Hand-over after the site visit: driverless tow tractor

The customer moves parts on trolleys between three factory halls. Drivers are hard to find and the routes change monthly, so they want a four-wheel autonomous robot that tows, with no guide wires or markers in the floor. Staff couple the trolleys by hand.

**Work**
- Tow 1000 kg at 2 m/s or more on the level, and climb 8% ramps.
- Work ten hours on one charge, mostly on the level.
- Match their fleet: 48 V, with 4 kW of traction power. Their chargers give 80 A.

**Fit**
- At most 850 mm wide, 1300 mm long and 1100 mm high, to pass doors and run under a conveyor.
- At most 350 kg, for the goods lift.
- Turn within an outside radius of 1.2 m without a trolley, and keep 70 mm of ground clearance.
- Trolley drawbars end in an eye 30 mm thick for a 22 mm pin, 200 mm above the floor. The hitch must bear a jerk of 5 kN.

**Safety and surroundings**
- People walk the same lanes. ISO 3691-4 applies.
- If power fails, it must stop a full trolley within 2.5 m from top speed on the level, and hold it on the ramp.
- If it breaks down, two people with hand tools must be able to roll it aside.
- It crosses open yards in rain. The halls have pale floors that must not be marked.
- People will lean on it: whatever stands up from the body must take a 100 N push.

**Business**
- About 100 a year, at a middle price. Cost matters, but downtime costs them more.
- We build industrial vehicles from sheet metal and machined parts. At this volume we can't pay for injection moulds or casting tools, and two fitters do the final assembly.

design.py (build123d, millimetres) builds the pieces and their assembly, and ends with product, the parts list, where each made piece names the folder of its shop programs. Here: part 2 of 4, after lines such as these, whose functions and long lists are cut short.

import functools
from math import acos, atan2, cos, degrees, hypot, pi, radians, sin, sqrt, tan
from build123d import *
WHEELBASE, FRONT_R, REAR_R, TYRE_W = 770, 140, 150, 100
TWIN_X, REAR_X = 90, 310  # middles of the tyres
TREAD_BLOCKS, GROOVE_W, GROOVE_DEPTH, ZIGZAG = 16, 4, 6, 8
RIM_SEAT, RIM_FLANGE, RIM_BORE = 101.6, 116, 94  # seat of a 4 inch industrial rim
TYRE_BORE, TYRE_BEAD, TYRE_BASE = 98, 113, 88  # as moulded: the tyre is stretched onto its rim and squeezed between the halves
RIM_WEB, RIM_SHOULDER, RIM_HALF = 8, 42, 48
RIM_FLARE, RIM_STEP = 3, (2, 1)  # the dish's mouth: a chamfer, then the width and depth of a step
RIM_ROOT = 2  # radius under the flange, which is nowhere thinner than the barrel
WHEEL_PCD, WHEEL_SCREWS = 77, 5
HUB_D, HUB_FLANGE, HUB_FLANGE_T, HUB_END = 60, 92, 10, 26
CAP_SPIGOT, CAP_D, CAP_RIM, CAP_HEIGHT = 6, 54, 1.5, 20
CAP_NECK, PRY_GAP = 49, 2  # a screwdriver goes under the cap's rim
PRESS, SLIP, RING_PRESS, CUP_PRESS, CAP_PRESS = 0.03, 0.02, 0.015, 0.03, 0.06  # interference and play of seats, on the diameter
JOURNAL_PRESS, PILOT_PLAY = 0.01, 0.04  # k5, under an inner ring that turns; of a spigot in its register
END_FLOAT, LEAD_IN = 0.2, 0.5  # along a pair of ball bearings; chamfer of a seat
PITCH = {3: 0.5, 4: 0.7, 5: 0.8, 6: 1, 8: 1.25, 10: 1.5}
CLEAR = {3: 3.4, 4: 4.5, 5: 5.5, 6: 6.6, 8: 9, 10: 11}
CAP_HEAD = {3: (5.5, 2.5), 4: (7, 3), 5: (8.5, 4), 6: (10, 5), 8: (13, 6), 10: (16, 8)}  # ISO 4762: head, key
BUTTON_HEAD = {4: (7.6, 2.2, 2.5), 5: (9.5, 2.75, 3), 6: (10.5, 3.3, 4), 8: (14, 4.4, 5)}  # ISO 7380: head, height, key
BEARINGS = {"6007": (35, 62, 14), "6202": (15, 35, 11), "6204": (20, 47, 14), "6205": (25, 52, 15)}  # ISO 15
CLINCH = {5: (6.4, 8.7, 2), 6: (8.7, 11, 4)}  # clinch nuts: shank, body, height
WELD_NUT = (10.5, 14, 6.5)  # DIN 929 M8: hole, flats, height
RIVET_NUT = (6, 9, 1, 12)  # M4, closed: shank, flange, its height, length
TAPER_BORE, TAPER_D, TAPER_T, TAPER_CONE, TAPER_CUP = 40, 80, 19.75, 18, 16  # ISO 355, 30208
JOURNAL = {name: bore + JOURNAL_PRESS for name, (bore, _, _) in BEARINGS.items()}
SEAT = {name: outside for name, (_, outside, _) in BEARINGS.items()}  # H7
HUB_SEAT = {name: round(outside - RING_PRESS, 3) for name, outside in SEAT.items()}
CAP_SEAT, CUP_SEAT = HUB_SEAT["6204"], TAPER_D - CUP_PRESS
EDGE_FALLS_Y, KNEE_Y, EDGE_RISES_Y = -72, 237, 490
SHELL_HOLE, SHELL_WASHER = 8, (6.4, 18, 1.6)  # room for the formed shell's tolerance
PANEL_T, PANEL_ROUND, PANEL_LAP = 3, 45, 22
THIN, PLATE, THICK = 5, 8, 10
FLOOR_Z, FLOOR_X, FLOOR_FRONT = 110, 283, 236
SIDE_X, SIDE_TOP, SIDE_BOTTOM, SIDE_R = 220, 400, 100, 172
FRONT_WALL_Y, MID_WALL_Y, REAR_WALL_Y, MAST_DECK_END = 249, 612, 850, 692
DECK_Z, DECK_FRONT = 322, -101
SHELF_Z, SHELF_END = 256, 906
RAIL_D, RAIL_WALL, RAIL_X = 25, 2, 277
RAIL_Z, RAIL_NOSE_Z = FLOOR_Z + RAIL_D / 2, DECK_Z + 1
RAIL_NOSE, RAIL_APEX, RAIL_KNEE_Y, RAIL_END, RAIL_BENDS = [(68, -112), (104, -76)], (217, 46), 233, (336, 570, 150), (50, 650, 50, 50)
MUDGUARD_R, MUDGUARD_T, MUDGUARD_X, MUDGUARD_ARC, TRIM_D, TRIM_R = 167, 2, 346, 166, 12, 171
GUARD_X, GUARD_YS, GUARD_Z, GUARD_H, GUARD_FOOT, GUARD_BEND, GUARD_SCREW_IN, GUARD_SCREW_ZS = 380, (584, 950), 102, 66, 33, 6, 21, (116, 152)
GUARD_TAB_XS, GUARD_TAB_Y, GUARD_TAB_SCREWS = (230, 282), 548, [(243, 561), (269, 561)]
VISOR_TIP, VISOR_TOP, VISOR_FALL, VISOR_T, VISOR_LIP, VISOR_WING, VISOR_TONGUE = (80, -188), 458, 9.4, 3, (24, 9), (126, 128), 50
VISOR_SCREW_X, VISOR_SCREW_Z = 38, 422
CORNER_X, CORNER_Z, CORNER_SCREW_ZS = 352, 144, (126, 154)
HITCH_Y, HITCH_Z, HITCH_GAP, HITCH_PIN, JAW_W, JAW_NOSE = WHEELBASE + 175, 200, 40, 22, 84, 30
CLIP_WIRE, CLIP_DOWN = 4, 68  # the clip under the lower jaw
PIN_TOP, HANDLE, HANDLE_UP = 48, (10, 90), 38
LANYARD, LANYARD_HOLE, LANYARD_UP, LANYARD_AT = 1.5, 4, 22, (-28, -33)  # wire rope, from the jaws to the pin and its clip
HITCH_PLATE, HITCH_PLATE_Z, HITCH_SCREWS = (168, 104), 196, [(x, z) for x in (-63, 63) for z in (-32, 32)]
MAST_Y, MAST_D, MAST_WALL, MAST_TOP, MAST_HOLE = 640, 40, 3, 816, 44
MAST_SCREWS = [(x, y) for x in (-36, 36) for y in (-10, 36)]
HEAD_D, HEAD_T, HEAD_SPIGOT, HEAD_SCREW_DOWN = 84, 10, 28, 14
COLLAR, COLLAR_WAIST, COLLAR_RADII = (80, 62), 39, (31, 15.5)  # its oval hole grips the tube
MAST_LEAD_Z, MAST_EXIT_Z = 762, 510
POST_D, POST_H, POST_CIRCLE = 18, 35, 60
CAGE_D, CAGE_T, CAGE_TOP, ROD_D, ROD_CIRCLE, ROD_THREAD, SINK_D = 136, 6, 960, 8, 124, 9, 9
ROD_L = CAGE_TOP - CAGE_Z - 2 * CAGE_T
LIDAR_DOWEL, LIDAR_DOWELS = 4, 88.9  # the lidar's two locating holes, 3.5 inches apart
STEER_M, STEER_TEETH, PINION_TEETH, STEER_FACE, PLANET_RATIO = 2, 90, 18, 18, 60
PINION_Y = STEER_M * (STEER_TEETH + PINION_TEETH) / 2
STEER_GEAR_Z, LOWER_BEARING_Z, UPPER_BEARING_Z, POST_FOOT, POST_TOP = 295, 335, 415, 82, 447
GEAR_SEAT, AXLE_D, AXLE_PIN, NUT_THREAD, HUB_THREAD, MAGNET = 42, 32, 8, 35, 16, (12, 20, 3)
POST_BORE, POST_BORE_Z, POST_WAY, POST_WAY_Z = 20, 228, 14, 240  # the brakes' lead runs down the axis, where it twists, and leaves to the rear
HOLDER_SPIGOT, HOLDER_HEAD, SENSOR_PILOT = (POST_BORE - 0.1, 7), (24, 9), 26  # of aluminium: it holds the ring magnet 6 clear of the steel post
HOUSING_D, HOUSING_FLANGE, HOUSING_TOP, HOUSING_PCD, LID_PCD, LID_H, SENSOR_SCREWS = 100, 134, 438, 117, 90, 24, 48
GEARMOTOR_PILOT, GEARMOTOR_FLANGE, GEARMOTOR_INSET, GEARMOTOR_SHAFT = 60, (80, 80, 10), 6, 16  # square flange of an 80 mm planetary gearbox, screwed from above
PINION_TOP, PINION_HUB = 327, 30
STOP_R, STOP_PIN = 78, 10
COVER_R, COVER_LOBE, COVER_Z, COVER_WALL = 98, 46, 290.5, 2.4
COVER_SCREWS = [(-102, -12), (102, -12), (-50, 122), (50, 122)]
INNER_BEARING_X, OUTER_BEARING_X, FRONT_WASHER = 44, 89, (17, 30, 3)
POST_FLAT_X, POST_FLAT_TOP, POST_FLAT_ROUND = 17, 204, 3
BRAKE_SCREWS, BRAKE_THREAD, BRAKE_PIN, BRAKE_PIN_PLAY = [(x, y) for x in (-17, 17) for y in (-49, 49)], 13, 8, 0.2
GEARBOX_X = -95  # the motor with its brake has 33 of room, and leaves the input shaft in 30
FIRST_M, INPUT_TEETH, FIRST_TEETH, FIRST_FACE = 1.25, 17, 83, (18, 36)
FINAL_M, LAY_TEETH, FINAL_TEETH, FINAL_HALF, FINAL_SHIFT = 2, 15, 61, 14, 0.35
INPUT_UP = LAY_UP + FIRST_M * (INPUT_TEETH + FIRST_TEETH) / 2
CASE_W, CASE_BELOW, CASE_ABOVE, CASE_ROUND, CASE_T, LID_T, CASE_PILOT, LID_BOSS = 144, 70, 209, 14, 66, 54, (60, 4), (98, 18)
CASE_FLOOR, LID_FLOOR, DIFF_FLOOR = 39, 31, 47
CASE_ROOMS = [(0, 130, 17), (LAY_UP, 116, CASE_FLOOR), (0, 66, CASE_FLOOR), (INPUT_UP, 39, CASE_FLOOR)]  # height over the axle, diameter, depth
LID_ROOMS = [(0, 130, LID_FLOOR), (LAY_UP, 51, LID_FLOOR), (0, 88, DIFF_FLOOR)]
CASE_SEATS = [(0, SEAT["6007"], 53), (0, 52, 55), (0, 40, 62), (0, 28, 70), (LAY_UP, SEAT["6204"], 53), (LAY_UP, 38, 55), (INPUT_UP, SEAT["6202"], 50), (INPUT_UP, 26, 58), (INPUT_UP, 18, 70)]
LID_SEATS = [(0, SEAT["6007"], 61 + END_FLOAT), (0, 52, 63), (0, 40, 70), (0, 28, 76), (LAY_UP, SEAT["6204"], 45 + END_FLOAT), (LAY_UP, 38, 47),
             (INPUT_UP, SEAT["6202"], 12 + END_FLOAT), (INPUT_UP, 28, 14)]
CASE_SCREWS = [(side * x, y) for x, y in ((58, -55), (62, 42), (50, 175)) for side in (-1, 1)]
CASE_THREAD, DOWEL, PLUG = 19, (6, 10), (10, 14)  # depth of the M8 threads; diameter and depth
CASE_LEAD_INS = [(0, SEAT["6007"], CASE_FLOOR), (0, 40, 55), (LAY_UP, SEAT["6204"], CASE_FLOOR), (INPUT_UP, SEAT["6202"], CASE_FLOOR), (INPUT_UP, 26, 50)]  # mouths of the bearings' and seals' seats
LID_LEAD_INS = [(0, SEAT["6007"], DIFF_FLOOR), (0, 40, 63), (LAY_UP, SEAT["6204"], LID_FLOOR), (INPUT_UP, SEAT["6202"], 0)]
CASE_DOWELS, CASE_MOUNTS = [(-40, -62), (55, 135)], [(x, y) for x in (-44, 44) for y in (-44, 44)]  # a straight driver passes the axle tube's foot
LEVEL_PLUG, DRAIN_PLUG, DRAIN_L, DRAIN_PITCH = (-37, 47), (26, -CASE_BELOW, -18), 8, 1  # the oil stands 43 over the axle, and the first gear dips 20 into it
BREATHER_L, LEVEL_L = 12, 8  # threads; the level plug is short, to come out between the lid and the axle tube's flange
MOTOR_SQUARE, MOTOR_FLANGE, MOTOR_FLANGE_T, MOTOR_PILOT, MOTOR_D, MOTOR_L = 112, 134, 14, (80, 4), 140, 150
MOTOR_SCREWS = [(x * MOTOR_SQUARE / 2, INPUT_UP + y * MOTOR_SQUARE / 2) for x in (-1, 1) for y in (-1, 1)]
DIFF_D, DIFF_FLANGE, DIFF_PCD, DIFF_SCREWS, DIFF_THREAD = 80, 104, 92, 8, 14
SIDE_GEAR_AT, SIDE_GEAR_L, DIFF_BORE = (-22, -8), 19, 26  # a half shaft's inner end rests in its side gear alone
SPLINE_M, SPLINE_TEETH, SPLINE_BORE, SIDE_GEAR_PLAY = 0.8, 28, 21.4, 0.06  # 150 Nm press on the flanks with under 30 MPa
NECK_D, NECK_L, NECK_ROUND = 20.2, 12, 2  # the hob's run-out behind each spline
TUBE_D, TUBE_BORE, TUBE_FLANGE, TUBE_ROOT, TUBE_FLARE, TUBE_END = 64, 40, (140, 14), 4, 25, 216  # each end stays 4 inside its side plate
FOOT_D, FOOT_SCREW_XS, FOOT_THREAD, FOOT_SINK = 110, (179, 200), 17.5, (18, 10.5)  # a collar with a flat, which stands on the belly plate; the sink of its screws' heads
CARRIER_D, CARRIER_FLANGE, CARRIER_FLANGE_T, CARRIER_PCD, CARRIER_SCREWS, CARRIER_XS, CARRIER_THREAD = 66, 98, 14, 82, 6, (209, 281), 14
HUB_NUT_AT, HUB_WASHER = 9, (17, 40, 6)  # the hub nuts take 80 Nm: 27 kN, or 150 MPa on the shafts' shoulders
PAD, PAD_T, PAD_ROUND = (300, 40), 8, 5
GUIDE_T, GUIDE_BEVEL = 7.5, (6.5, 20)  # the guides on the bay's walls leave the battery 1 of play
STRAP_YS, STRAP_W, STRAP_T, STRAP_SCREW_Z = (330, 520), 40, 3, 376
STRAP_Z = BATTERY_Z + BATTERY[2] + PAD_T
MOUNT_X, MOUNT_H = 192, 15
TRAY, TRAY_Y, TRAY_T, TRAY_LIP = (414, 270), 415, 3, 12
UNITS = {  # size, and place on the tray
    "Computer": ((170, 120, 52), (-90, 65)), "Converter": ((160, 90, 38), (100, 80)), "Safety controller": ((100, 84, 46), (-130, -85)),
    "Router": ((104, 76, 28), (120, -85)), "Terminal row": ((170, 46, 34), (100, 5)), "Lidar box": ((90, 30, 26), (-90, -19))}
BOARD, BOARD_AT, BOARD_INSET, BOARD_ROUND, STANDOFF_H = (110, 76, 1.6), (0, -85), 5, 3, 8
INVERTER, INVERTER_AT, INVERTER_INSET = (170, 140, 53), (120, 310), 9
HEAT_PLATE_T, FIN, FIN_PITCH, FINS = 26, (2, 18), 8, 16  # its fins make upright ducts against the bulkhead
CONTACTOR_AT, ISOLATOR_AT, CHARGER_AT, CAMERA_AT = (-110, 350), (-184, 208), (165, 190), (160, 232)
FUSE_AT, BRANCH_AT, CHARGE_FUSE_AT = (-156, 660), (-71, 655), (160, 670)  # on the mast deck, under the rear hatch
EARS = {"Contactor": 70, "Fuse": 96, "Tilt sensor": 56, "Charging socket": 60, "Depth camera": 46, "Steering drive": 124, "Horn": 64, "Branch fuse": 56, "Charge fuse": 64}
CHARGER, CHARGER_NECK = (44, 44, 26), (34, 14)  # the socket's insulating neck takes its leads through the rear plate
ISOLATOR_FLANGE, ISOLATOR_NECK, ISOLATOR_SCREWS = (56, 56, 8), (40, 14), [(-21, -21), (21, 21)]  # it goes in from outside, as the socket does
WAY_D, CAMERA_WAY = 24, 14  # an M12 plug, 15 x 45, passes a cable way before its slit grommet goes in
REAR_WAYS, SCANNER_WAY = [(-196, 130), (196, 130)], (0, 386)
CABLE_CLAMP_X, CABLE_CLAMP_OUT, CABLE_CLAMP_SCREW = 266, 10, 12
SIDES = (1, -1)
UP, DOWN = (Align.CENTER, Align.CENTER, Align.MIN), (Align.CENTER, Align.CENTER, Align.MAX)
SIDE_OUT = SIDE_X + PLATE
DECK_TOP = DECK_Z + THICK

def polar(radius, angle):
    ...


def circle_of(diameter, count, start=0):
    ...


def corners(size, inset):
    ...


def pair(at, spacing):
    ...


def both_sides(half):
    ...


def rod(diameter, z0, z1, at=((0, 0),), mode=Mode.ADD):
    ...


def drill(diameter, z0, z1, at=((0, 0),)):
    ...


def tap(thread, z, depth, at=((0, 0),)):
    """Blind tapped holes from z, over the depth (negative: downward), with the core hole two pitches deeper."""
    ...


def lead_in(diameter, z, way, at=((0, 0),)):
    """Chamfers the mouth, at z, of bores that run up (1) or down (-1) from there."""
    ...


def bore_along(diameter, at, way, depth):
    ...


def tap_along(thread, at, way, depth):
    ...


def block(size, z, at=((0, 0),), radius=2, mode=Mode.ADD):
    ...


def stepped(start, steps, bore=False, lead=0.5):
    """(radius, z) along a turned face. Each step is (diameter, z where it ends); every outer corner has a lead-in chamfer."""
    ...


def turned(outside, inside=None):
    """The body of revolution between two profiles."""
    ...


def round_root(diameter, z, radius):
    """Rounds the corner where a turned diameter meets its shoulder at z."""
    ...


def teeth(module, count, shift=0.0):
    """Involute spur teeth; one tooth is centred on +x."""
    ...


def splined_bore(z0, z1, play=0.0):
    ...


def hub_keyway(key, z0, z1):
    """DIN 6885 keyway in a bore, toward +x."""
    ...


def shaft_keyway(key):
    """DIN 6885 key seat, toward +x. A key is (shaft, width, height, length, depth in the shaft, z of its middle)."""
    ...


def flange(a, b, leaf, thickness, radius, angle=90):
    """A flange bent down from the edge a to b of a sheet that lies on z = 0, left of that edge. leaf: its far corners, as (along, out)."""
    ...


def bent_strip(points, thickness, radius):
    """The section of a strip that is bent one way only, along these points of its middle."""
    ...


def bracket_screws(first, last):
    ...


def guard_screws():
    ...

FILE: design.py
def make_mast_deck():
    with BuildPart() as deck:
        with Locations((0, MID_WALL_Y)):
            Box(2 * SIDE_X, MAST_DECK_END - MID_WALL_Y, PLATE, align=(Align.CENTER, Align.MIN, Align.MIN))
        drill(8, 0, PLATE, [(x, MAST_Y + y) for x, y in MAST_SCREWS])
        drill(5, 0, PLATE, pair(FUSE_AT, EARS["Fuse"]) + pair(CHARGE_FUSE_AT, EARS["Charge fuse"]) + [at[::-1] for at in pair(BRANCH_AT[::-1], EARS["Branch fuse"])])
    return deck.part


def make_rear_plate():
    with BuildPart() as plate:
        with Locations((0, SIDE_BOTTOM)):
            Box(2 * SIDE_X, SHELF_Z - THIN - SIDE_BOTTOM, THICK, align=(Align.CENTER, Align.MIN, Align.MIN))
        drill(10, 0, THICK, [(x, HITCH_PLATE_Z + z) for x, z in HITCH_SCREWS])
        drill(5, 0, THICK, pair(CHARGER_AT, EARS["Charging socket"]))
        drill(5, 0, THICK, [(ISOLATOR_AT[0] - x, ISOLATOR_AT[1] + z) for x, z in ISOLATOR_SCREWS])
        drill(CLEAR[4], 0, THICK, pair(CAMERA_AT, EARS["Depth camera"]))
        drill(ISOLATOR_NECK[0] + 1, 0, THICK, [ISOLATOR_AT])
        drill(CHARGER_NECK[0] + 1, 0, THICK, [CHARGER_AT])
        drill(CAMERA_WAY, 0, THICK, [CAMERA_AT])
        drill(WAY_D, 0, THICK, REAR_WAYS)
    return plate.part


def make_tail_shelf():
    screws = bracket_screws(6, 8)
    with BuildPart() as shelf:
        with Locations((0, REAR_WALL_Y)):
            Box(2 * SIDE_X, SHELF_END - REAR_WALL_Y, THIN, align=(Align.CENTER, Align.MIN, Align.MIN))
        drill(SHELL_HOLE, 0, THIN, screws)
    return shelf.part


def rail_points(side):
    fall = (RAIL_NOSE_Z - RAIL_Z) / (RAIL_KNEE_Y - RAIL_NOSE[1][1])
    points = [*((x, y, RAIL_NOSE_Z) for x, y in RAIL_NOSE), (*RAIL_APEX, RAIL_Z + fall * (RAIL_KNEE_Y - RAIL_APEX[1])),
              (RAIL_X, RAIL_KNEE_Y, RAIL_Z), (RAIL_X, EDGE_RISES_Y, RAIL_Z), RAIL_END]
    return [Vector(side * x, y, z) for x, y, z in points]


def edge_rail(side):
    points, edges = rail_points(side), []
    at = points[0]
    for before, corner, after, radius in zip(points, points[1:], points[2:], RAIL_BENDS):
        way_in, way_out = (corner - before).normalized(), (after - corner).normalized()
        setback = radius * tan(radians(way_in.get_angle(way_out)) / 2)
        edges += [Edge.make_line(at, corner - way_in * setback), Edge.make_tangent_arc(corner - way_in * setback, way_in, corner + way_out * setback)]
        at = corner + way_out * setback
    with BuildPart() as rail:
        with BuildSketch(Plane(points[0], z_dir=points[1] - points[0])):
            Circle(RAIL_D / 2)
            Circle(RAIL_D / 2 - RAIL_WALL, mode=Mode.SUBTRACT)
        sweep(path=Wire([*edges, Edge.make_line(at, points[-1])]))
    return rail.part


def make_left_rail():
    return edge_rail(1)


def make_right_rail():
    return edge_rail(-1)


def make_mudguard():
    with BuildPart() as mudguard:
        with BuildSketch(Plane.XZ.rotated((0, 0, 90 - MUDGUARD_ARC / 2))):
            with Locations((MUDGUARD_R, 0)):
                Rectangle(MUDGUARD_T, MUDGUARD_X - SIDE_OUT, align=Align.MIN)
        revolve(axis=Axis.Z, revolution_arc=MUDGUARD_ARC)
    return mudguard.part


def make_arch_trim():
    with BuildPart() as trim:
        with BuildSketch(Plane.XZ.rotated((0, 0, 90 - MUDGUARD_ARC / 2))):
            with Locations((TRIM_R, 0)):
                Circle(TRIM_D / 2)
        revolve(axis=Axis.Z, revolution_arc=MUDGUARD_ARC)
    return trim.part


def make_left_guard():
    """A tab at its front is screwed to the floor from below, and its rear foot to the side plate from inside the tail."""
    inner, outer, front, rear = SIDE_OUT + THIN / 2, GUARD_X - THIN / 2, GUARD_YS[0] + THIN / 2, GUARD_YS[1] - THIN / 2
    under, width = FLOOR_Z - THIN - GUARD_Z, GUARD_TAB_XS[1] - GUARD_TAB_XS[0]
    section = bent_strip([(GUARD_TAB_XS[0], front), (outer, front), (outer, rear), (inner, rear), (inner, GUARD_YS[1] - GUARD_FOOT)], THIN, GUARD_BEND)
    tab = bent_strip([(front, GUARD_H / 2), (front, under - THIN / 2), (GUARD_TAB_Y, under - THIN / 2)], THIN, GUARD_BEND)
    with BuildPart() as guard:
        extrude(section, GUARD_H, dir=(0, 0, 1))
        with Locations((GUARD_TAB_XS[0], front)):  # the tab's relief
            Box(width + GUARD_BEND, THIN, under + GUARD_BEND + THIN, align=(Align.MIN, Align.CENTER, Align.MIN), mode=Mode.SUBTRACT)
        extrude(Plane.YZ.offset(GUARD_TAB_XS[0]) * tab, width, dir=(1, 0, 0))
        drill(CLEAR[8], under - THIN, under, GUARD_TAB_SCREWS)
        for y, z in guard_screws():
            bore_along(WELD_NUT[0], (SIDE_OUT, y, z - GUARD_Z), (1, 0, 0), THIN)
        for z in CORNER_SCREW_ZS:
            bore_along(CLEAR[4], (CORNER_X, GUARD_YS[1], z - GUARD_Z), (0, -1, 0), THIN)
        bore_along(4, (CABLE_CLAMP_X, GUARD_YS[1], REAR_WAYS[1][1] + CABLE_CLAMP_SCREW - GUARD_Z), (0, -1, 0), THIN)
    return guard.part


def make_right_guard():
    left = make_left_guard()
    with BuildPart() as guard:
        mirror(left, Plane.YZ)
    return guard.part


VISOR = Pos(0, VISOR_TIP[1], VISOR_TOP) * Rot(-VISOR_FALL, 0, 0) * Pos(0, 0, -VISOR_T)


def visor_screws():
    return [Vector(x, DECK_FRONT - VISOR_T, z) for x, z in pair((0, VISOR_SCREW_Z), 2 * VISOR_SCREW_X)]


def make_visor():
    """A wedge over the scanner: a lip in front, a tapering lip on each wing, and a tongue that reaches through the shell to the nose plate."""
    bend, local = 2 * VISOR_T, Plane(VISOR).to_local_coords
    tongue_y = (DECK_FRONT - VISOR_TIP[1] + bend * sin(radians(VISOR_FALL))) / cos(radians(VISOR_FALL)) - bend / cos(radians(VISOR_FALL))
    tip, wing, relief = VISOR_TIP[0] - bend, (VISOR_WING[0] - bend, VISOR_WING[1]), bend + 2
    along = Vector(wing[0] - tip, wing[1] - relief)
    half = [(tip - 2, bend), (tip, relief), wing, (wing[0] - 3, wing[1] - 5), (VISOR_TONGUE + 22, 78), (VISOR_TONGUE, 74), (VISOR_TONGUE, tongue_y)]
    with BuildPart() as visor:
        with BuildSketch():
            Polygon(*both_sides(half), align=None)
        extrude(amount=VISOR_T)
        add(flange((2 - tip, bend), (tip - 2, bend), [(0, VISOR_LIP[0]), (2 * tip - 4, VISOR_LIP[0])], VISOR_T, VISOR_T))
        lip = flange((tip, relief), wing, [(0, VISOR_LIP[0]), (along.length, VISOR_LIP[1])], VISOR_T, VISOR_T)
        add(lip + [solid.mirror(Plane.YZ) for solid in lip])
        add(flange((VISOR_TONGUE, tongue_y), (-VISOR_TONGUE, tongue_y), [(0, 25), (2 * VISOR_TONGUE, 25)], VISOR_T, VISOR_T, 90 - VISOR_FALL))
        for at in visor_screws():
            bore_along(CLEAR[6], local(at - Vector(0, 1, 0)), local(at + Vector(0, 1, 0)) - local(at), 2 * VISOR_T)
    return visor.part


# ---- Hitch
def make_hitch_plate():
    with BuildPart() as plate:
        block((*HITCH_PLATE, THICK), 0, radius=8)
        drill(CLEAR[10], 0, THICK, HITCH_SCREWS)
    return plate.part


def make_hitch_jaw():
    root = REAR_WALL_Y + 2 * THICK - HITCH_Y
    with BuildPart() as jaw:
        with BuildSketch():
            Polygon(*both_sides([(JAW_W / 2, root), (JAW_W / 2, root + 30), (JAW_NOSE, JAW_NOSE)]), align=None)
            fillet(vertices().group_by(Axis.Y)[-1], JAW_NOSE - 4)
        extrude(amount=THICK)
        drill(HITCH_PIN + 0.8, 0, THICK)
        drill(LANYARD_HOLE, 0, THICK, [LANYARD_AT])
    return jaw.part


HITCH_PIN_FORM = stepped(-85, [(HITCH_PIN, 0), (35, 14), (HITCH_PIN, PIN_TOP)], lead=2)


def make_hitch_pin():
    with BuildPart() as pin:
        turned(HITCH_PIN_FORM)
        for diameter, z in ((CLIP_WIRE + 0.5, -CLIP_DOWN), (LANYARD_HOLE, LANYARD_UP), (HANDLE[0] - PRESS, HANDLE_UP)):
            bore_along(diameter, (-HITCH_PIN, 0, z), (1, 0, 0), 2 * HITCH_PIN)
    return pin.part


# ---- Mast
def make_mast_foot():
    with BuildPart() as foot:
        block((100, 76, PLATE), 0, [(0, 12)], radius=8)
        drill(CLEAR[8], 0, PLATE, MAST_SCREWS)
        drill(MAST_D + 0.4, 0, PLATE)
    return foot.part


MAST_FOOT_Z, POST_SPOTS, ROD_SPOTS = SIDE_TOP + 2, circle_of(POST_CIRCLE, 4), circle_of(ROD_CIRCLE, 4, 50)


def make_mast_tube():
    length = MAST_TOP - MAST_FOOT_Z
    with BuildPart() as tube:
        rod(MAST_D, 0, length)
        drill(MAST_D - 2 * MAST_WALL, 0, length)
        bore_along(CLEAR[5], (0, -MAST_D, length - HEAD_SCREW_DOWN), (0, 1, 0), 2 * MAST_D)
        bore_along(WAY_D, (0, 0, MAST_LEAD_Z - MAST_FOOT_Z), (0, 1, 0), MAST_D)
        bore_along(WAY_D, (0, 0, MAST_EXIT_Z - MAST_FOOT_Z), (0, -1, 0), MAST_D)
    return tube.part


def make_mast_collar():
    """One half lies on the shell, the other on the rear hatch."""
    with BuildSketch() as oval:
        for side, mode in zip(SIDES, (Mode.ADD, Mode.INTERSECT)):
            with Locations((side * (COLLAR_RADII[0] - COLLAR_WAIST / 2), 0)):
                Circle(COLLAR_RADII[0], mode=mode)
        fillet(oval.vertices().filter_by(lambda v: abs(v.X) < 0.001), COLLAR_RADII[1])
    with BuildPart() as collar:
        with BuildSketch():
            SlotOverall(*COLLAR, rotation=90)
            add(oval.sketch, mode=Mode.SUBTRACT)
            split(bisect_by=Plane.XZ)
        extrude(amount=PANEL_T)
    return collar.part


MAST_HEAD_FORM = stepped(-HEAD_SPIGOT, [(MAST_D - 2 * MAST_WALL - 0.3, 0), (HEAD_D, HEAD_T)])


def make_mast_head():
    with BuildPart() as head:
        turned(MAST_HEAD_FORM)
        drill(CLEAR[5], 0, HEAD_T, POST_SPOTS)
        bore_along(5, (0, -MAST_D, -HEAD_SCREW_DOWN), (0, 1, 0), 2 * MAST_D)
    return head.part


CAGE_POST_FORM = stepped(0, [(POST_D, POST_H)]), stepped(0, [(CLEAR[5], POST_H)], True, 0)


def make_cage_post():
    with BuildPart() as post:
        turned(*CAGE_POST_FORM)
    return post.part


def make_cage_base():
    with BuildPart() as disc:
        rod(CAGE_D, 0, CAGE_T)
        drill(5, 0, CAGE_T, POST_SPOTS)
        drill(CLEAR[4], 0, CAGE_T, ROD_SPOTS)
        drill(CLEAR[6], 0, CAGE_T)  # for the lidar's 1/4-20 UNC screw
        drill(LIDAR_DOWEL - PRESS, 0, CAGE_T, pair((0, 0), LIDAR_DOWELS))
    return disc.part


def make_cage_rod():
    with BuildPart() as bar:
        rod(ROD_D, 0, ROD_L)
        tap(4, 0, ROD_THREAD)
        tap(4, ROD_L, -ROD_THREAD)
    return bar.part


def make_cage_top():
    with BuildPart() as disc:
        rod(CAGE_D, -CAGE_T, 0)
        with Locations(*ROD_SPOTS):
            CounterSinkHole(CLEAR[4] / 2, SINK_D / 2, counter_sink_angle=90)
    return disc.part


# ---- Wheels. Their own z points outward, from the middle of the tyre.
def make_tyre(radius):
    half = [(TYRE_BORE / 2, 0), (TYRE_BORE / 2, TYRE_BASE / 2), (TYRE_BEAD / 2, TYRE_BASE / 2), (TYRE_BEAD / 2, RIM_HALF), (63, TYRE_W / 2),
            (82, TYRE_W / 2), (85, TYRE_W / 2 - 3), (89, TYRE_W / 2), (radius - 34, TYRE_W / 2)]
    step, floor = 360 / TREAD_BLOCKS, radius - GROOVE_DEPTH
    with BuildPart() as tyre:
        with BuildSketch(Plane.XZ):
            with BuildLine():
                Polyline(*half)
                wall = TangentArc(half[-1], (radius - 9, TYRE_W / 2 - 6), tangent=(1, 0))
                shoulder = TangentArc(wall @ 1, (radius - 2, TYRE_W / 2 - 15), tangent=wall % 1)
                ThreePointArc(shoulder @ 1, (radius, 0), ((shoulder @ 1).X, -(shoulder @ 1).Y))
                mirror([e for e in edges() if e.center().Y > 1], Plane.XZ)
            make_face()
        revolve(axis=Axis.Z)
        grooves = []
        for k in range(2 * TREAD_BLOCKS):
            side = SIDES[k % 2]
            peak, next_peak = Vector(*polar(floor, k * step / 2), side * ZIGZAG), Vector(*polar(floor, (k + 1) * step / 2), -side * ZIGZAG)
            for start, end, turn in ((peak, next_peak, (k + 0.5) * step / 2), (peak, peak + Vector(0, 0, side * TYRE_W / 2), k * step / 2)):
                cut = Plane(start, end - start, (*polar(1, turn), 0))
                grooves.append(cut * Solid.make_box((end - start).length + 2, GROOVE_W, 2 * GROOVE_DEPTH, Plane(origin=(-1, -GROOVE_W / 2, 0))))
        add(grooves, mode=Mode.SUBTRACT)
    return tyre.part


RIM_MOUTH_R, RIM_STEP_Z = RIM_BORE / 2 + RIM_FLARE, RIM_HALF - RIM_STEP[1]
RIM_FORM = (stepped(0, [(RIM_SEAT, RIM_SHOULDER), (RIM_FLANGE, RIM_HALF)], lead=1),
            [(HUB_D / 2 + 0.5, 0), (HUB_D / 2, 0.5), (HUB_D / 2, RIM_WEB - 0.5), (HUB_D / 2 + 0.5, RIM_WEB), (RIM_BORE / 2, RIM_WEB),
             (RIM_BORE / 2, RIM_STEP_Z - RIM_FLARE), (RIM_MOUTH_R, RIM_STEP_Z), (RIM_MOUTH_R + RIM_STEP[0], RIM_STEP_Z), (RIM_MOUTH_R + sum(RIM_STEP), RIM_HALF)])


def make_rim_half():
    with BuildPart() as rim:
        turned(*RIM_FORM)
        round_root(RIM_SEAT, RIM_SHOULDER, RIM_ROOT)
        drill(CLEAR[8], 0, RIM_WEB, circle_of(WHEEL_PCD, WHEEL_SCREWS))
    return rim.part


HUB_BACK = -RIM_WEB - HUB_FLANGE_T
HUB_OUTSIDE = [(HUB_D, HUB_BACK), (HUB_FLANGE, -RIM_WEB), (HUB_D - 0.1, HUB_END)]
FRONT_HUB_FORM = (stepped(INNER_BEARING_X - TWIN_X, HUB_OUTSIDE),
                  stepped(INNER_BEARING_X - TWIN_X, [(HUB_SEAT["6205"], INNER_BEARING_X - TWIN_X + 15 + END_FLOAT), (42, OUTER_BEARING_X - TWIN_X), (CAP_SEAT, HUB_END)], True))
REAR_HUB_FORM = (stepped(CARRIER_XS[1] - REAR_X, [(32, CARRIER_XS[1] - REAR_X + 3), *HUB_OUTSIDE]),
                 stepped(CARRIER_XS[1] - REAR_X, [(SPLINE_BORE, HUB_NUT_AT), (CAP_SEAT, HUB_END)], True))


BRAKE_PINS = circle_of(WHEEL_PCD, WHEEL_SCREWS, 180 / WHEEL_SCREWS)


def make_front_hub():
    with BuildPart() as hub:
        turned(*FRONT_HUB_FORM)
        drill(BRAKE_PIN + BRAKE_PIN_PLAY, HUB_BACK, -RIM_WEB, BRAKE_PINS)
        drill(8, HUB_BACK, -RIM_WEB, circle_of(WHEEL_PCD, WHEEL_SCREWS))
    return hub.part


def make_rear_hub():
    with BuildPart() as hub:
        turned(*REAR_HUB_FORM)
        drill(8, HUB_BACK, -RIM_WEB, circle_of(WHEEL_PCD, WHEEL_SCREWS))
        splined_bore(CARRIER_XS[1] - REAR_X, HUB_NUT_AT)
    return hub.part


CAP_SKIRT = stepped(-CAP_SPIGOT, [(CAP_SEAT + CAP_PRESS, 0)])[:2] + [((CAP_SEAT + CAP_PRESS) / 2, 0), (CAP_NECK / 2, 0), (CAP_NECK / 2, PRY_GAP), (CAP_D / 2, PRY_GAP), (CAP_D / 2, PRY_GAP + CAP_RIM)]
CAP_ROOM = [(43, 5.5), (32, 12), (24, 20.5)]  # diameter and depth; the thin spigot gives, so the cap levers off
DOME_H = CAP_HEIGHT - PRY_GAP - CAP_RIM
DOME_R = (CAP_D ** 2 / 4 + DOME_H ** 2) / (2 * DOME_H)


def make_hub_cap():
    with BuildPart() as cap:
        with BuildSketch(Plane.XZ):
            with BuildLine():
                Polyline((0, CAP_HEIGHT), (0, -CAP_SPIGOT), *CAP_SKIRT)
                RadiusArc(CAP_SKIRT[-1], (0, CAP_HEIGHT), -DOME_R)
            make_face()
        revolve(axis=Axis.Z)
        for diameter, depth in CAP_ROOM:
            drill(diameter, -CAP_SPIGOT, depth - CAP_SPIGOT)
    return cap.part


# ---- Steering. Its post, gears, housing, lid and cover keep the tractor's own z.
FRONT_NUT_X, AXLE_END = OUTER_BEARING_X + 14, 128
AXLE_HALF = [(AXLE_D - SLIP, INNER_BEARING_X), (25 - SLIP / 2, INNER_BEARING_X + 14), (20 - SLIP / 2, FRONT_NUT_X - 1), (HUB_THREAD, AXLE_END)]
FRONT_AXLE_FORM = stepped(-AXLE_END, [(d, -z) for (d, _), (_, z) in zip(AXLE_HALF[:0:-1], AXLE_HALF[-2::-1])] + AXLE_HALF)
STEER_NUT_Z = UPPER_BEARING_Z + TAPER_T
POST_FORM = stepped(POST_FOOT, [(HUB_D, STEER_GEAR_Z), (GEAR_SEAT - 3 * SLIP, LOWER_BEARING_Z - 1), (TAPER_BORE - SLIP / 2, STEER_NUT_Z - 3), (NUT_THREAD, POST_TOP)], lead=1)
POST_KEY = (GEAR_SEAT, 12, 8, 32, 5, STEER_GEAR_Z + 20)


def make_front_axle():
    with BuildPart() as axle:
        turned(FRONT_AXLE_FORM)
        bore_along(AXLE_PIN, (-AXLE_D, 0, 0), (1, 0, 0), 2 * AXLE_D)
    return axle.part


FRONT_SPACER_FORM = stepped(INNER_BEARING_X + 15, [(32, INNER_BEARING_X + 23), (28, OUTER_BEARING_X)]), stepped(INNER_BEARING_X + 15, [(20.2, OUTER_BEARING_X)], True)
HOLDER_FORM = (stepped(-HOLDER_SPIGOT[1], [(HOLDER_SPIGOT[0], 0), HOLDER_HEAD]),
               stepped(-HOLDER_SPIGOT[1], [(MAGNET[0], HOLDER_HEAD[1] - MAGNET[2]), (MAGNET[1] + 0.1, HOLDER_HEAD[1])], True))


def make_front_spacer():
    with BuildPart() as spacer:
        turned(*FRONT_SPACER_FORM)
    return spacer.part


def make_magnet_holder():
    with BuildPart() as holder:
        turned(*HOLDER_FORM)
    return holder.part


def make_steering_post():
    with BuildPart() as post:
        turned(POST_FORM)
        bore_along(AXLE_D, (0, -HUB_D, FRONT_R), (0, 1, 0), 2 * HUB_D)
        bore_along(AXLE_PIN, (-HUB_D, 0, FRONT_R), (1, 0, 0), 2 * HUB_D)
        shaft_keyway(POST_KEY)
        with BuildSketch(Plane.YZ):
            with Locations(*[(side * (POST_FLAT_X + HUB_D / 2), POST_FLAT_TOP) for side in SIDES]):
                RectangleRounded(HUB_D, POST_FLAT_TOP, POST_FLAT_ROUND, align=(Align.CENTER, Align.MAX))
        extrude(amount=HUB_D, both=True, mode=Mode.SUBTRACT)
        for x, z in BRAKE_SCREWS:
            for side in SIDES:
                tap_along(6, (x, side * POST_FLAT_X, FRONT_R + z), (0, -side, 0), BRAKE_THREAD)
        drill(POST_BORE, POST_BORE_Z, POST_TOP)
        with Locations((0, 0, POST_BORE_Z)):
            Cone(0, POST_BORE / 2, 0.3 * POST_BORE, align=DOWN, mode=Mode.SUBTRACT)
        bore_along(POST_WAY, (0, 0, POST_WAY_Z), (1, 0, 0), HUB_D)
    return post.part


def gear_blank(module, count, shift=0.0):
    return module * (count + 2 + 2 * shift)


STEER_GEAR_FORM = (stepped(STEER_GEAR_Z, [(gear_blank(STEER_M, STEER_TEETH), STEER_GEAR_Z + STEER_FACE), (HUB_D, LOWER_BEARING_Z)], lead=0),
                   stepped(STEER_GEAR_Z, [(GEAR_SEAT, LOWER_BEARING_Z)], True))


def make_steering_gear():
    with BuildPart() as gear:
        turned(*STEER_GEAR_FORM)
        extrude(teeth(STEER_M, STEER_TEETH), LOWER_BEARING_Z, dir=(0, 0, 1), mode=Mode.INTERSECT)
        hub_keyway(POST_KEY, STEER_GEAR_Z, LOWER_BEARING_Z)
        drill(STOP_PIN - PRESS, STEER_GEAR_Z, LOWER_BEARING_Z, [(-STOP_R, 0)])
    return gear.part


PINION_FORM = (stepped(STEER_GEAR_Z - 1, [(gear_blank(STEER_M, PINION_TEETH), STEER_GEAR_Z + STEER_FACE + 1), (PINION_HUB, PINION_TOP)], lead=0),
               stepped(STEER_GEAR_Z - 1, [(GEARMOTOR_SHAFT, PINION_TOP)], True))
PINION_KEY, PINION_SCREW_Z = (GEARMOTOR_SHAFT, 5, 5, 25, 3, 311), PINION_TOP - 6


def make_steering_pinion():
    with BuildPart() as pinion:
        turned(*PINION_FORM)
        extrude(teeth(STEER_M, PINION_TEETH), PINION_TOP, dir=(0, 0, 1), mode=Mode.INTERSECT)
        hub_keyway(PINION_KEY, STEER_GEAR_Z - 1, PINION_TOP)
        bore_along(5, (0, 0, PINION_SCREW_Z), (0, 1, 0), 20)
    return pinion.part


LID_SCREWS, LID_THREAD = circle_of(LID_PCD, 3, 90), 13
STEER_HOUSING_FORM = (stepped(DECK_Z, [(HOUSING_D - 0.05, DECK_TOP), (HOUSING_FLANGE, DECK_TOP + THICK), (HOUSING_D, HOUSING_TOP)]),
                      stepped(DECK_Z, [(85, LOWER_BEARING_Z - 1), (CUP_SEAT, LOWER_BEARING_Z + TAPER_T), (72, UPPER_BEARING_Z), (CUP_SEAT, HOUSING_TOP)], True))
HOUSING_LID_FORM = (stepped(HOUSING_TOP - 3, [(TAPER_D - 0.15, HOUSING_TOP), (HOUSING_D, HOUSING_TOP + LID_H)]),
                    stepped(HOUSING_TOP - 3, [(62, POST_TOP + 1), (SENSOR_PILOT, HOUSING_TOP + LID_H)], True))


def make_steering_housing():
    with BuildPart() as housing:
        turned(*STEER_HOUSING_FORM)
        drill(CLEAR[8], DECK_TOP, DECK_TOP + THICK, circle_of(HOUSING_PCD, 6))
        tap(4, HOUSING_TOP, -LID_THREAD, LID_SCREWS)
    return housing.part


def make_housing_lid():
    with BuildPart() as lid:
        turned(*HOUSING_LID_FORM)
        drill(CLEAR[4], HOUSING_TOP, HOUSING_TOP + LID_H, LID_SCREWS)
        drill(4, POST_TOP + 1, HOUSING_TOP + LID_H, pair((0, 0), SENSOR_SCREWS))
    return lid.part


def make_gear_cover():
    with BuildPart() as cover:
        for inset, mode in ((0, Mode.ADD), (COVER_WALL, Mode.SUBTRACT)):
            rod(2 * (COVER_R - inset), COVER_Z + inset, DECK_Z, mode=mode)
            rod(2 * (COVER_LOBE - inset), COVER_Z + inset, DECK_Z, [(0, PINION_Y)], mode)
        rod(12, COVER_Z, DECK_Z, COVER_SCREWS)
        drill(5, DECK_Z - 12, DECK_Z, COVER_SCREWS)
        drill(HUB_D + 2, COVER_Z, DECK_Z)
    return cover.part


# ---- Rear axle
def case_outline():
    with BuildSketch() as outline:
        with Locations((0, (CASE_ABOVE - CASE_BELOW) / 2)):
            RectangleRounded(CASE_W, CASE_ABOVE + CASE_BELOW, CASE_ROUND)
    return outline.sketch

def make_gearbox_case():
    outline = case_outline()
    with BuildPart() as case:
        extrude(outline, CASE_T)
        rod(CASE_PILOT[0] - PILOT_PLAY, CASE_T, CASE_T + CASE_PILOT[1])
        chamfer(case.edges().sort_by(Axis.Z)[-1], LEAD_IN)
        for up, diameter, depth in CASE_ROOMS + CASE_SEATS:
            drill(diameter, 0, depth, [(0, up)])
        for up, diameter, depth in CASE_LEAD_INS:
            lead_in(diameter, depth, 1, [(0, up)])
        drill(MOTOR_PILOT[0], CASE_T - MOTOR_PILOT[1], CASE_T, [(0, INPUT_UP)])
        lead_in(MOTOR_PILOT[0], CASE_T, -1, [(0, INPUT_UP)])
        tap(8, 0, CASE_THREAD, CASE_SCREWS)
        tap(8, CASE_T, -CASE_THREAD, MOTOR_SCREWS + CASE_MOUNTS)
        drill(DOWEL[0] - PRESS, 0, DOWEL[1], CASE_DOWELS)
        lead_in(DOWEL[0], 0, 1, CASE_DOWELS)
        bore_along(PLUG[0], (0, CASE_ABOVE, CASE_FLOOR / 2), (0, -1, 0), PLUG[1])
        bore_along(PLUG[0] - PITCH[PLUG[0]], (0, CASE_ABOVE, CASE_FLOOR / 2), (0, -1, 0), CASE_ABOVE - INPUT_UP)
    return case.part


LID_SEAT_Z, CARRIER_SPOTS = -LID_T - LID_BOSS[1], circle_of(CARRIER_PCD, CARRIER_SCREWS)


def make_gearbox_lid():
    outline = case_outline()
    with BuildPart() as lid:
        extrude(outline, -LID_T)
        rod(LID_BOSS[0], LID_SEAT_Z, -LID_T)
        rod(CASE_PILOT[0] - PILOT_PLAY, LID_SEAT_Z - CASE_PILOT[1], LID_SEAT_Z)
        chamfer(lid.edges().sort_by(Axis.Z)[0], LEAD_IN)
        for up, diameter, depth in LID_ROOMS + LID_SEATS:
            drill(diameter, -depth, 0, [(0, up)])
        for up, diameter, depth in LID_LEAD_INS:
            lead_in(diameter, -depth, -1, [(0, up)])
        drill(CLEAR[8], -LID_T, 0, CASE_SCREWS)
        drill(DOWEL[0] + SLIP, -DOWEL[1], 0, CASE_DOWELS)
        lead_in(DOWEL[0], 0, -1, CASE_DOWELS)
        tap(8, LID_SEAT_Z, CASE_THREAD, CARRIER_SPOTS)
        drill(PLUG[0], -LID_T, -LID_FLOOR, [LEVEL_PLUG])
        bore_along(PLUG[0], DRAIN_PLUG, (0, 1, 0), PLUG[1])
    return lid.part


INPUT_TEETH_AT, LAY_TEETH_AT = (FIRST_FACE[0] - 1, FIRST_FACE[1] + 1), (-FINAL_HALF - 2, FINAL_HALF + 2)
INPUT_SHOULDER, LAY_SHOULDER, DIFF_SHOULDER = 20.5, 26.2, 41  # less their chamfers, the least abutments of 6202, 6204 and 6007: 19.2, 25.6 and 40
INPUT_STEPS = [(JOURNAL["6202"], -1), (INPUT_SHOULDER, INPUT_TEETH_AT[0]), (gear_blank(FIRST_M, INPUT_TEETH), INPUT_TEETH_AT[1]), (INPUT_SHOULDER, CASE_FLOOR), (JOURNAL["6202"], 62), (14 - SLIP, 96)]
LAY_STEPS = [(JOURNAL["6204"], -LID_FLOOR), (LAY_SHOULDER, LAY_TEETH_AT[0]), (gear_blank(FINAL_M, LAY_TEETH, FINAL_SHIFT), LAY_TEETH_AT[1]), (26, FIRST_FACE[0]),
             (22 + PRESS, CASE_FLOOR - 0.5), (JOURNAL["6204"], CASE_FLOOR + 14)]
INPUT_START, LAY_START = -12, -LID_FLOOR - 14
INPUT_FORM, LAY_FORM = stepped(INPUT_START, INPUT_STEPS, lead=0.6), stepped(LAY_START, LAY_STEPS, lead=0.3)
INPUT_KEY, LAY_KEY = (14, 5, 5, 22, 3, 81), (22, 6, 6, 16, 3.5, 28.5)


def make_input_shaft():
    with BuildPart() as shaft:
        turned(INPUT_FORM)
        extrude(teeth(FIRST_M, INPUT_TEETH), 100, both=True, mode=Mode.INTERSECT)
        shaft_keyway(INPUT_KEY)
    return shaft.part


def make_layshaft():
    with BuildPart() as shaft:
        turned(LAY_FORM)
        extrude(teeth(FINAL_M, LAY_TEETH, FINAL_SHIFT), 100, both=True, mode=Mode.INTERSECT)
        shaft_keyway(LAY_KEY)
    return shaft.part


FIRST_GEAR_FORM = (stepped(FIRST_FACE[0], [(gear_blank(FIRST_M, FIRST_TEETH), FIRST_FACE[1]), (28, CASE_FLOOR)], lead=0), stepped(FIRST_FACE[0], [(LAY_KEY[0], CASE_FLOOR)], True))
FINAL_GEAR_FORM = stepped(-FINAL_HALF, [(gear_blank(FINAL_M, FINAL_TEETH, -FINAL_SHIFT), FINAL_HALF)], lead=0), stepped(-FINAL_HALF, [(DIFF_D, FINAL_HALF)], True)


def make_first_gear():
    with BuildPart() as gear:
        turned(*FIRST_GEAR_FORM)
        extrude(teeth(FIRST_M, FIRST_TEETH), CASE_FLOOR, dir=(0, 0, 1), mode=Mode.INTERSECT)
        hub_keyway(LAY_KEY, FIRST_FACE[0], CASE_FLOOR)
    return gear.part


def make_final_gear():
    with BuildPart() as gear:
        turned(*FINAL_GEAR_FORM)
        extrude(teeth(FINAL_M, FINAL_TEETH, -FINAL_SHIFT), FINAL_HALF, both=True, mode=Mode.INTERSECT)
        tap(6, -FINAL_HALF, DIFF_THREAD, circle_of(DIFF_PCD, DIFF_SCREWS))
    return gear.part


REAR_NUT_X = REAR_X + HUB_NUT_AT
HALF_SHAFT_D, HALF_SHAFT_END, SEAL_RUN = 32, REAR_NUT_X + 28, {1: 86, -1: 58}


def half_shaft_start(side):
    """How far out from the tractor's middle a half shaft begins, inside its side gear."""
    return side * (GEARBOX_X + SIDE_GEAR_AT[side > 0]) + 1


def half_shaft_splines(side):
    """From and to: the spline in the side gear, and the one in the hub."""
    start = half_shaft_start(side)
    return (start, start + SIDE_GEAR_L + 1), (CARRIER_XS[1] - 1 + NECK_L, REAR_NUT_X - 1)


def half_shaft_form(side):
    (inner, outer), spline = half_shaft_splines(side), gear_blank(SPLINE_M, SPLINE_TEETH)
    return stepped(inner[0], [(spline, inner[1] + NECK_L), (25 - SLIP, inner[0] + SEAL_RUN[side]), (HALF_SHAFT_D, CARRIER_XS[0]), (JOURNAL["6205"], outer[0] - NECK_L),
                              (spline, outer[1]), (HUB_THREAD, HALF_SHAFT_END)], lead=0.6)


def half_shaft(side):
    inner, outer = half_shaft_splines(side)
    gaps = Circle(HALF_SHAFT_D / 2) - teeth(SPLINE_M, SPLINE_TEETH)
    with BuildPart() as shaft:
        turned(half_shaft_form(side))
        with BuildSketch(Plane.XZ):
            with Locations((NECK_D / 2, inner[1]), (NECK_D / 2, outer[0] - NECK_L)):
                RectangleRounded(NECK_L, NECK_L, NECK_ROUND, align=Align.MIN)
        revolve(axis=Axis.Z, mode=Mode.SUBTRACT)
        for low, high in ((inner[0], inner[1] + NECK_L / 2), (outer[0] - NECK_L / 2, outer[1])):
            extrude(Pos(0, 0, low) * gaps, high - low, dir=(0, 0, 1), mode=Mode.SUBTRACT)
    return shaft.part


def make_left_half_shaft():
    return half_shaft(1)


def make_right_half_shaft():
    return half_shaft(-1)


FOOT_X, FOOT_DROP = -GEARBOX_X - LID_SEAT_Z, REAR_R - SIDE_BOTTOM
TUBE_START = {1: GEARBOX_X + CASE_T, -1: FOOT_X}
TUBE_NECK = TUBE_START[1] + TUBE_FLANGE[1], FOOT_X - (FOOT_D - TUBE_D) / 2 / tan(radians(TUBE_FLARE))


def tube_form(side):
    """Outside and bore of an axle tube, with a register for the gearbox at one end and for the bearing housing at the other. The long one has a flange and a neck."""
    start = TUBE_START[side]
    outside = stepped(FOOT_X, [(FOOT_D, TUBE_END)])
    if side > 0:
        outside = [*stepped(start, [(TUBE_FLANGE[0], TUBE_NECK[0])], lead=0), *((TUBE_D / 2, z) for z in TUBE_NECK), (FOOT_D / 2, FOOT_X), *outside[-2:]]
    return outside, stepped(start, [(CASE_PILOT[0], start + CASE_PILOT[1] + LEAD_IN), (TUBE_BORE, CARRIER_XS[0] - 1), (CARRIER_D, TUBE_END)], True)


def tube_foot():
    """The flat under an axle tube's collar, and its tapped holes."""
    with Locations((0, -FOOT_DROP, TUBE_NECK[1])):
        Box(FOOT_D, FOOT_D, TUBE_END, align=(Align.CENTER, Align.MAX, Align.MIN), mode=Mode.SUBTRACT)
    for z in FOOT_SCREW_XS:
        tap_along(10, (0, -FOOT_DROP, z), (0, 1, 0), FOOT_THREAD)


def make_left_axle_tube():
    with BuildPart() as tube:
        turned(*tube_form(1))
        round_root(TUBE_D, TUBE_NECK[0], TUBE_ROOT)
        tube_foot()
        drill(CLEAR[8], TUBE_START[1], TUBE_NECK[0], CASE_MOUNTS)
        tap(8, TUBE_END, -CARRIER_THREAD, CARRIER_SPOTS)
    return tube.part


def make_right_axle_tube():
    """The bearing housing's screws run through it into the gearbox's lid."""
    with BuildPart() as tube:
        turned(*tube_form(-1))
        tube_foot()
        drill(CLEAR[8], FOOT_X, TUBE_END, CARRIER_SPOTS)
    return tube.part


CARRIER_FORM = (stepped(CARRIER_XS[0], [(CARRIER_D - PILOT_PLAY, TUBE_END), (CARRIER_FLANGE, TUBE_END + CARRIER_FLANGE_T), (CARRIER_D, CARRIER_XS[1])]),
                stepped(CARRIER_XS[0], [(SEAT["6205"], CARRIER_XS[0] + 15 + END_FLOAT), (46, CARRIER_XS[1] - 15), (SEAT["6205"], CARRIER_XS[1])], True))
SPACER_FORM = stepped(CARRIER_XS[0] + 15, [(32, CARRIER_XS[1] - 15)]), stepped(CARRIER_XS[0] + 15, [(25.2, CARRIER_XS[1] - 15)], True)


def make_bearing_housing():
    """Its spigot sits in the axle tube's register."""
    with BuildPart() as housing:
        turned(*CARRIER_FORM)
        drill(CLEAR[8], TUBE_END, TUBE_END + CARRIER_FLANGE_T, CARRIER_SPOTS)
    return housing.part


def make_bearing_spacer():
    with BuildPart() as spacer:
        turned(*SPACER_FORM)
    return spacer.part


# ---- Battery bay and tray
def make_battery_pad():
    with BuildPart() as pad:
        block((*PAD, PAD_T), 0, radius=PAD_ROUND)
    return pad.part


GUIDE_SECTION = [(-PAD[1] / 2, 0), (PAD[1] / 2, 0), (PAD[1] / 2, GUIDE_T - GUIDE_BEVEL[0]), (PAD[1] / 2 - GUIDE_BEVEL[1], GUIDE_T), (-PAD[1] / 2, GUIDE_T)]


def make_battery_guide():
    with BuildPart() as guide:
        with BuildSketch(Plane.YZ):
            Polygon(*GUIDE_SECTION, align=None)
        extrude(amount=PAD[0] / 2, both=True)
    return guide.part


def make_battery_strap():
    half, top, foot = SIDE_OUT + STRAP_T / 2, STRAP_T / 2, STRAP_SCREW_Z - 16 - STRAP_Z
    section = bent_strip([(-half, foot), (-half, top), (half, top), (half, foot)], STRAP_T, STRAP_T)
    with BuildPart() as strap:
        extrude(Plane.XZ * section, STRAP_W / 2, both=True)
        drill(CLINCH[5][0], 0, STRAP_T, pair((0, 0), 2 * MOUNT_X))
        bore_along(CLEAR[8], (-2 * half, 0, STRAP_SCREW_Z - STRAP_Z), (1, 0, 0), 4 * half)
    return strap.part


def unit_screws(name):
    size, _ = UNITS[name]
    return corners(size, 10) if size[0] * size[1] > 10000 else pair((0, 0), size[0] - 20)


def tray_screws():
    return [(at[0] + x, at[1] + y) for name, (_, at) in UNITS.items() for x, y in unit_screws(name)]


def board_screws():
    return [(BOARD_AT[0] + x, BOARD_AT[1] + y) for x, y in corners(BOARD, BOARD_INSET)]


def mount_spots():
    return [(side * MOUNT_X, y - TRAY_Y) for y in STRAP_YS for side in SIDES]


def make_tray():
    (x, y), lip = (TRAY[0] / 2, TRAY[1] / 2), [(0, TRAY_LIP), (TRAY[0], TRAY_LIP)]
    with BuildPart() as tray:
        Box(*TRAY, TRAY_T, align=UP)
        add(flange((-x, -y), (x, -y), lip, TRAY_T, TRAY_T) + flange((x, y), (-x, y), lip, TRAY_T, TRAY_T))
        drill(CLEAR[4], 0, TRAY_T, tray_screws())
        drill(CLEAR[5], 0, TRAY_T, mount_spots())
        drill(4.2, 0, TRAY_T, board_screws())
    return tray.part


def heat_plate_section():
    with BuildSketch() as section:
        Rectangle(INVERTER[0], HEAT_PLATE_T, align=(Align.CENTER, Align.MIN))
        with GridLocations(FIN_PITCH, 0, FINS + 1, 1):
            Rectangle(FIN_PITCH - FIN[0], FIN[1], align=(Align.CENTER, Align.MIN), mode=Mode.SUBTRACT)
    return section.sketch


def make_heat_plate():
    section = heat_plate_section()
    with BuildPart() as plate:
        extrude(Plane.XZ * section, INVERTER[1] / 2, both=True)
        drill(CLEAR[5], 0, HEAT_PLATE_T, corners(INVERTER, INVERTER_INSET))
    return plate.part


def make_lamp_board():
    with BuildPart() as board:
        block(BOARD, 0, radius=BOARD_ROUND)
        drill(3.2, 0, BOARD[2], corners(BOARD, BOARD_INSET))
    return board.part


# ---- Bought parts
def hexagon(flats, z0, z1, mode=Mode.ADD):
    with BuildSketch(Plane.XY.offset(z0)) as section:
        RegularPolygon(flats / 2, 6, major_radius=False)
    extrude(section.sketch, z1 - z0, mode=mode)


@functools.cache
def make_cap_screw(thread, length, like=None):
    head, key = CAP_HEAD[like or thread]
    with BuildPart() as screw:
        turned(stepped(-length, [(thread, 0)], lead=0.1 * thread)[:2] + [(thread / 2, 0), (head / 2, 0), (head / 2, 0.9 * thread), (0.45 * head, thread)])
        hexagon(key, 0.45 * thread, thread, Mode.SUBTRACT)
    return screw.part


@functools.cache
def make_button_screw(thread, length):
    head, height, key = BUTTON_HEAD[thread]
    with BuildPart() as screw:
        turned([(0.4 * thread, -length), (thread / 2, 0.1 * thread - length), (thread / 2, 0), (head / 2, 0), (head / 2, 0.15 * height), (0.45 * head, 0.4 * height), (0.33 * head, 0.8 * height), (0.62 * key, height)])
        hexagon(key, 0.4 * height, height, Mode.SUBTRACT)
    return screw.part


def make_guard_bolt():
    with BuildPart() as bolt:
        turned(stepped(-20, [(8, 0)], lead=0.6)[:2] + [(4, 0)])
        hexagon(13, 0, 5.3)
    return bolt.part


def make_sunk_screw():
    with BuildPart() as screw:
        turned([(1.6, -12), (2, -11.6), (2, -2.48), (4.48, 0)])
        hexagon(2.5, -1.7, 0, Mode.SUBTRACT)
    return screw.part


def make_set_screw():
    with BuildPart() as screw:
        turned([(1.9, -8), (2.5, -7.4), (2.5, 0)])
        hexagon(2.5, -3, 0, Mode.SUBTRACT)
    return screw.part


@functools.cache
def make_nut(thread, flats, height, collar=0):
    with BuildPart() as nut:
        hexagon(flats, 0, height)
        if collar:
            turned([(0.47 * flats, height), (0.4 * flats, height + collar)])
        drill(thread, 0, height + collar)
    return nut.part


def make_ring(bore, outside, height):
    with BuildPart() as ring:
        rod(outside, 0, height)
        if bore:
            drill(bore, 0, height)
    return ring.part


def make_insert():
    with BuildPart() as insert:
        rod(5, -6, 0)
        drill(4, -6, 0)
    return insert.part


def make_clinch_nut(thread):
    shank, body, height = CLINCH[thread]
    with BuildPart() as nut:
        rod(body, 0, height)
        rod(shank, -0.9, 0)
        drill(thread, -0.9, height)
    return nut.part


def make_weld_nut():
    hole, flats, height = WELD_NUT
    with BuildPart() as nut:
        hexagon(flats, 0, height)
        rod(hole - 0.1, -0.9, 0)
        drill(8, -0.9, height)
    return nut.part


def make_dowel(diameter, length):
    with BuildPart() as pin:
        turned(stepped(0, [(diameter, length)], lead=0.6))
    return pin.part


def make_key(key):
    shaft, width, height, length, depth, z = key
    with BuildPart() as part:
        with BuildSketch(Plane.YZ.offset(shaft / 2 - depth)):
            with Locations((0, z)):
                SlotOverall(length, width, rotation=90)
        extrude(amount=height)
    return part.part


def make_inner_ring(name):
    bore, outside, width = BEARINGS[name]
    land = bore + 0.32 * (outside - bore)
    with BuildPart() as ring:
        turned(stepped(0, [(land, width / 2 - 1), (land - 0.8, width / 2 + 1), (land, width)], lead=0), stepped(0, [(bore, width)], True, 0.4))
    return ring.part


def make_outer_ring(name):
    """With its balls and seals."""
    bore, outside, width = BEARINGS[name]
    land, lip = bore + 0.32 * (outside - bore) + 0.2, outside - 0.4 * (outside - bore)
    with BuildPart() as ring:
        turned(stepped(0, [(outside, width)], lead=0.6),
               stepped(0, [(lip, 0.3), (land, width / 2 - 0.97), (land - 0.9, width / 2 + 0.97), (land, width - 0.3), (lip, width)], True, 0))
    return ring.part


def make_taper_cone():
    with BuildPart() as cone:
        turned([(28, 0), (28, 1.5), (36.5, 1.5), (32.4, TAPER_CONE)], stepped(0, [(TAPER_BORE, TAPER_CONE)], True, 1))
    return cone.part


def make_taper_cup():
    start = TAPER_T - TAPER_CUP
    with BuildPart() as cup:
        turned(stepped(start, [(TAPER_D, TAPER_T)], lead=1), [(35.98, start), (32, TAPER_T)])
    return cup.part


def make_seal(shaft, outside, width):
    with BuildPart() as seal:
        turned(stepped(0, [(outside, width)]), [(shaft / 2 + 2, 0), (shaft / 2 + 0.03, width / 2 - 0.3), (shaft / 2 + 0.03, width / 2 + 0.3), (shaft / 2 + 2, width)])
    return seal.part


def make_locknut():
    with BuildPart() as nut:
        turned(stepped(0, [(52, 9)], lead=1.5), stepped(0, [(NUT_THREAD, 9)], True, 0))
        with PolarLocations(26, 4):
            Box(4, 5, 9, align=UP, mode=Mode.SUBTRACT)
    return nut.part


def make_plug(vented):
    with BuildPart() as plug:
        rod(PLUG[0], -(BREATHER_L if vented else LEVEL_L), 0)
        hexagon(14, 0, 6)
        if vented:
            rod(11, 6, 10)
            drill(3, -BREATHER_L, 9)
            bore_along(1.5, (-6, 0, 8), (1, 0, 0), 12)
    return plug.part


def make_drain_plug():
    with BuildPart() as plug:  # its taper isn't drawn
        rod(PLUG[0], -DRAIN_L, 0)
        hexagon(5, -4, 0, Mode.SUBTRACT)
    return plug.part


def make_tube_plug():
    with BuildPart() as plug:
        bore = RAIL_D - 2 * RAIL_WALL
        turned(stepped(-10, [(bore + 0.8, -7), (bore - 2, -5), (bore + 0.8, -2), (bore - 2, 0), (RAIL_D - 1, 2)]))
    return plug.part


def make_grommet(hole, wall, bore=5.5):
    with BuildPart() as grommet:
        turned([(hole / 2, -wall), (hole / 2, 0), (hole / 2 + 2.5, 0), (hole / 2 + 2.5, 2), (hole / 2 - 0.5, 5)])
        drill(bore, -wall, 5)
    return grommet.part


def make_cable_clamp():
    with BuildPart() as clamp:
        block((12, 24, 3), 0, [(0, CABLE_CLAMP_SCREW / 2)])
        block((12, 12, CABLE_CLAMP_OUT + 5), 0)
        bore_along(5, (-6, 0, CABLE_CLAMP_OUT), (1, 0, 0), 12)
        drill(CLEAR[4], 0, 3, [(0, CABLE_CLAMP_SCREW)])
    return clamp.part


def make_hitch_clip():
    """Its straight leg lies along x; the other springs over the pin and closes behind it."""
    hug = (HITCH_PIN + CLIP_WIRE) / 2
    with BuildPart() as clip:
        with BuildLine() as wire:
            leg = Line((26, 0), (-34, 0))
            eye = JernArc(leg @ 1, (-1, 0), 9, -180)
            FilletPolyline(eye @ 1, (-16, 18), (-6, hug), (hug * tan(radians(22.5)), hug), (13, hug * sqrt(2) - 13), (26, 15), radius=5)
        with BuildSketch(Plane.YZ.offset(26)):
            Circle(CLIP_WIRE / 2)
        sweep(path=wire.wire())
    return clip.part


def make_rivet_nut():
    shank, head, height, length = RIVET_NUT
    with BuildPart() as nut:  # without the bulge that setting raises under the wall
        rod(shank, -length, 0)
        rod(head, 0, height)
        drill(4, 1 - length, height)
    return nut.part


def make_rubber_mount():
    with BuildPart() as mount:
        rod(20, 0, MOUNT_H)
        rod(5, -6, 0)
        drill(5, MOUNT_H - 7, MOUNT_H)
    return mount.part


DIFF_MIDDLE = sum(SIDE_GEAR_AT) / 2
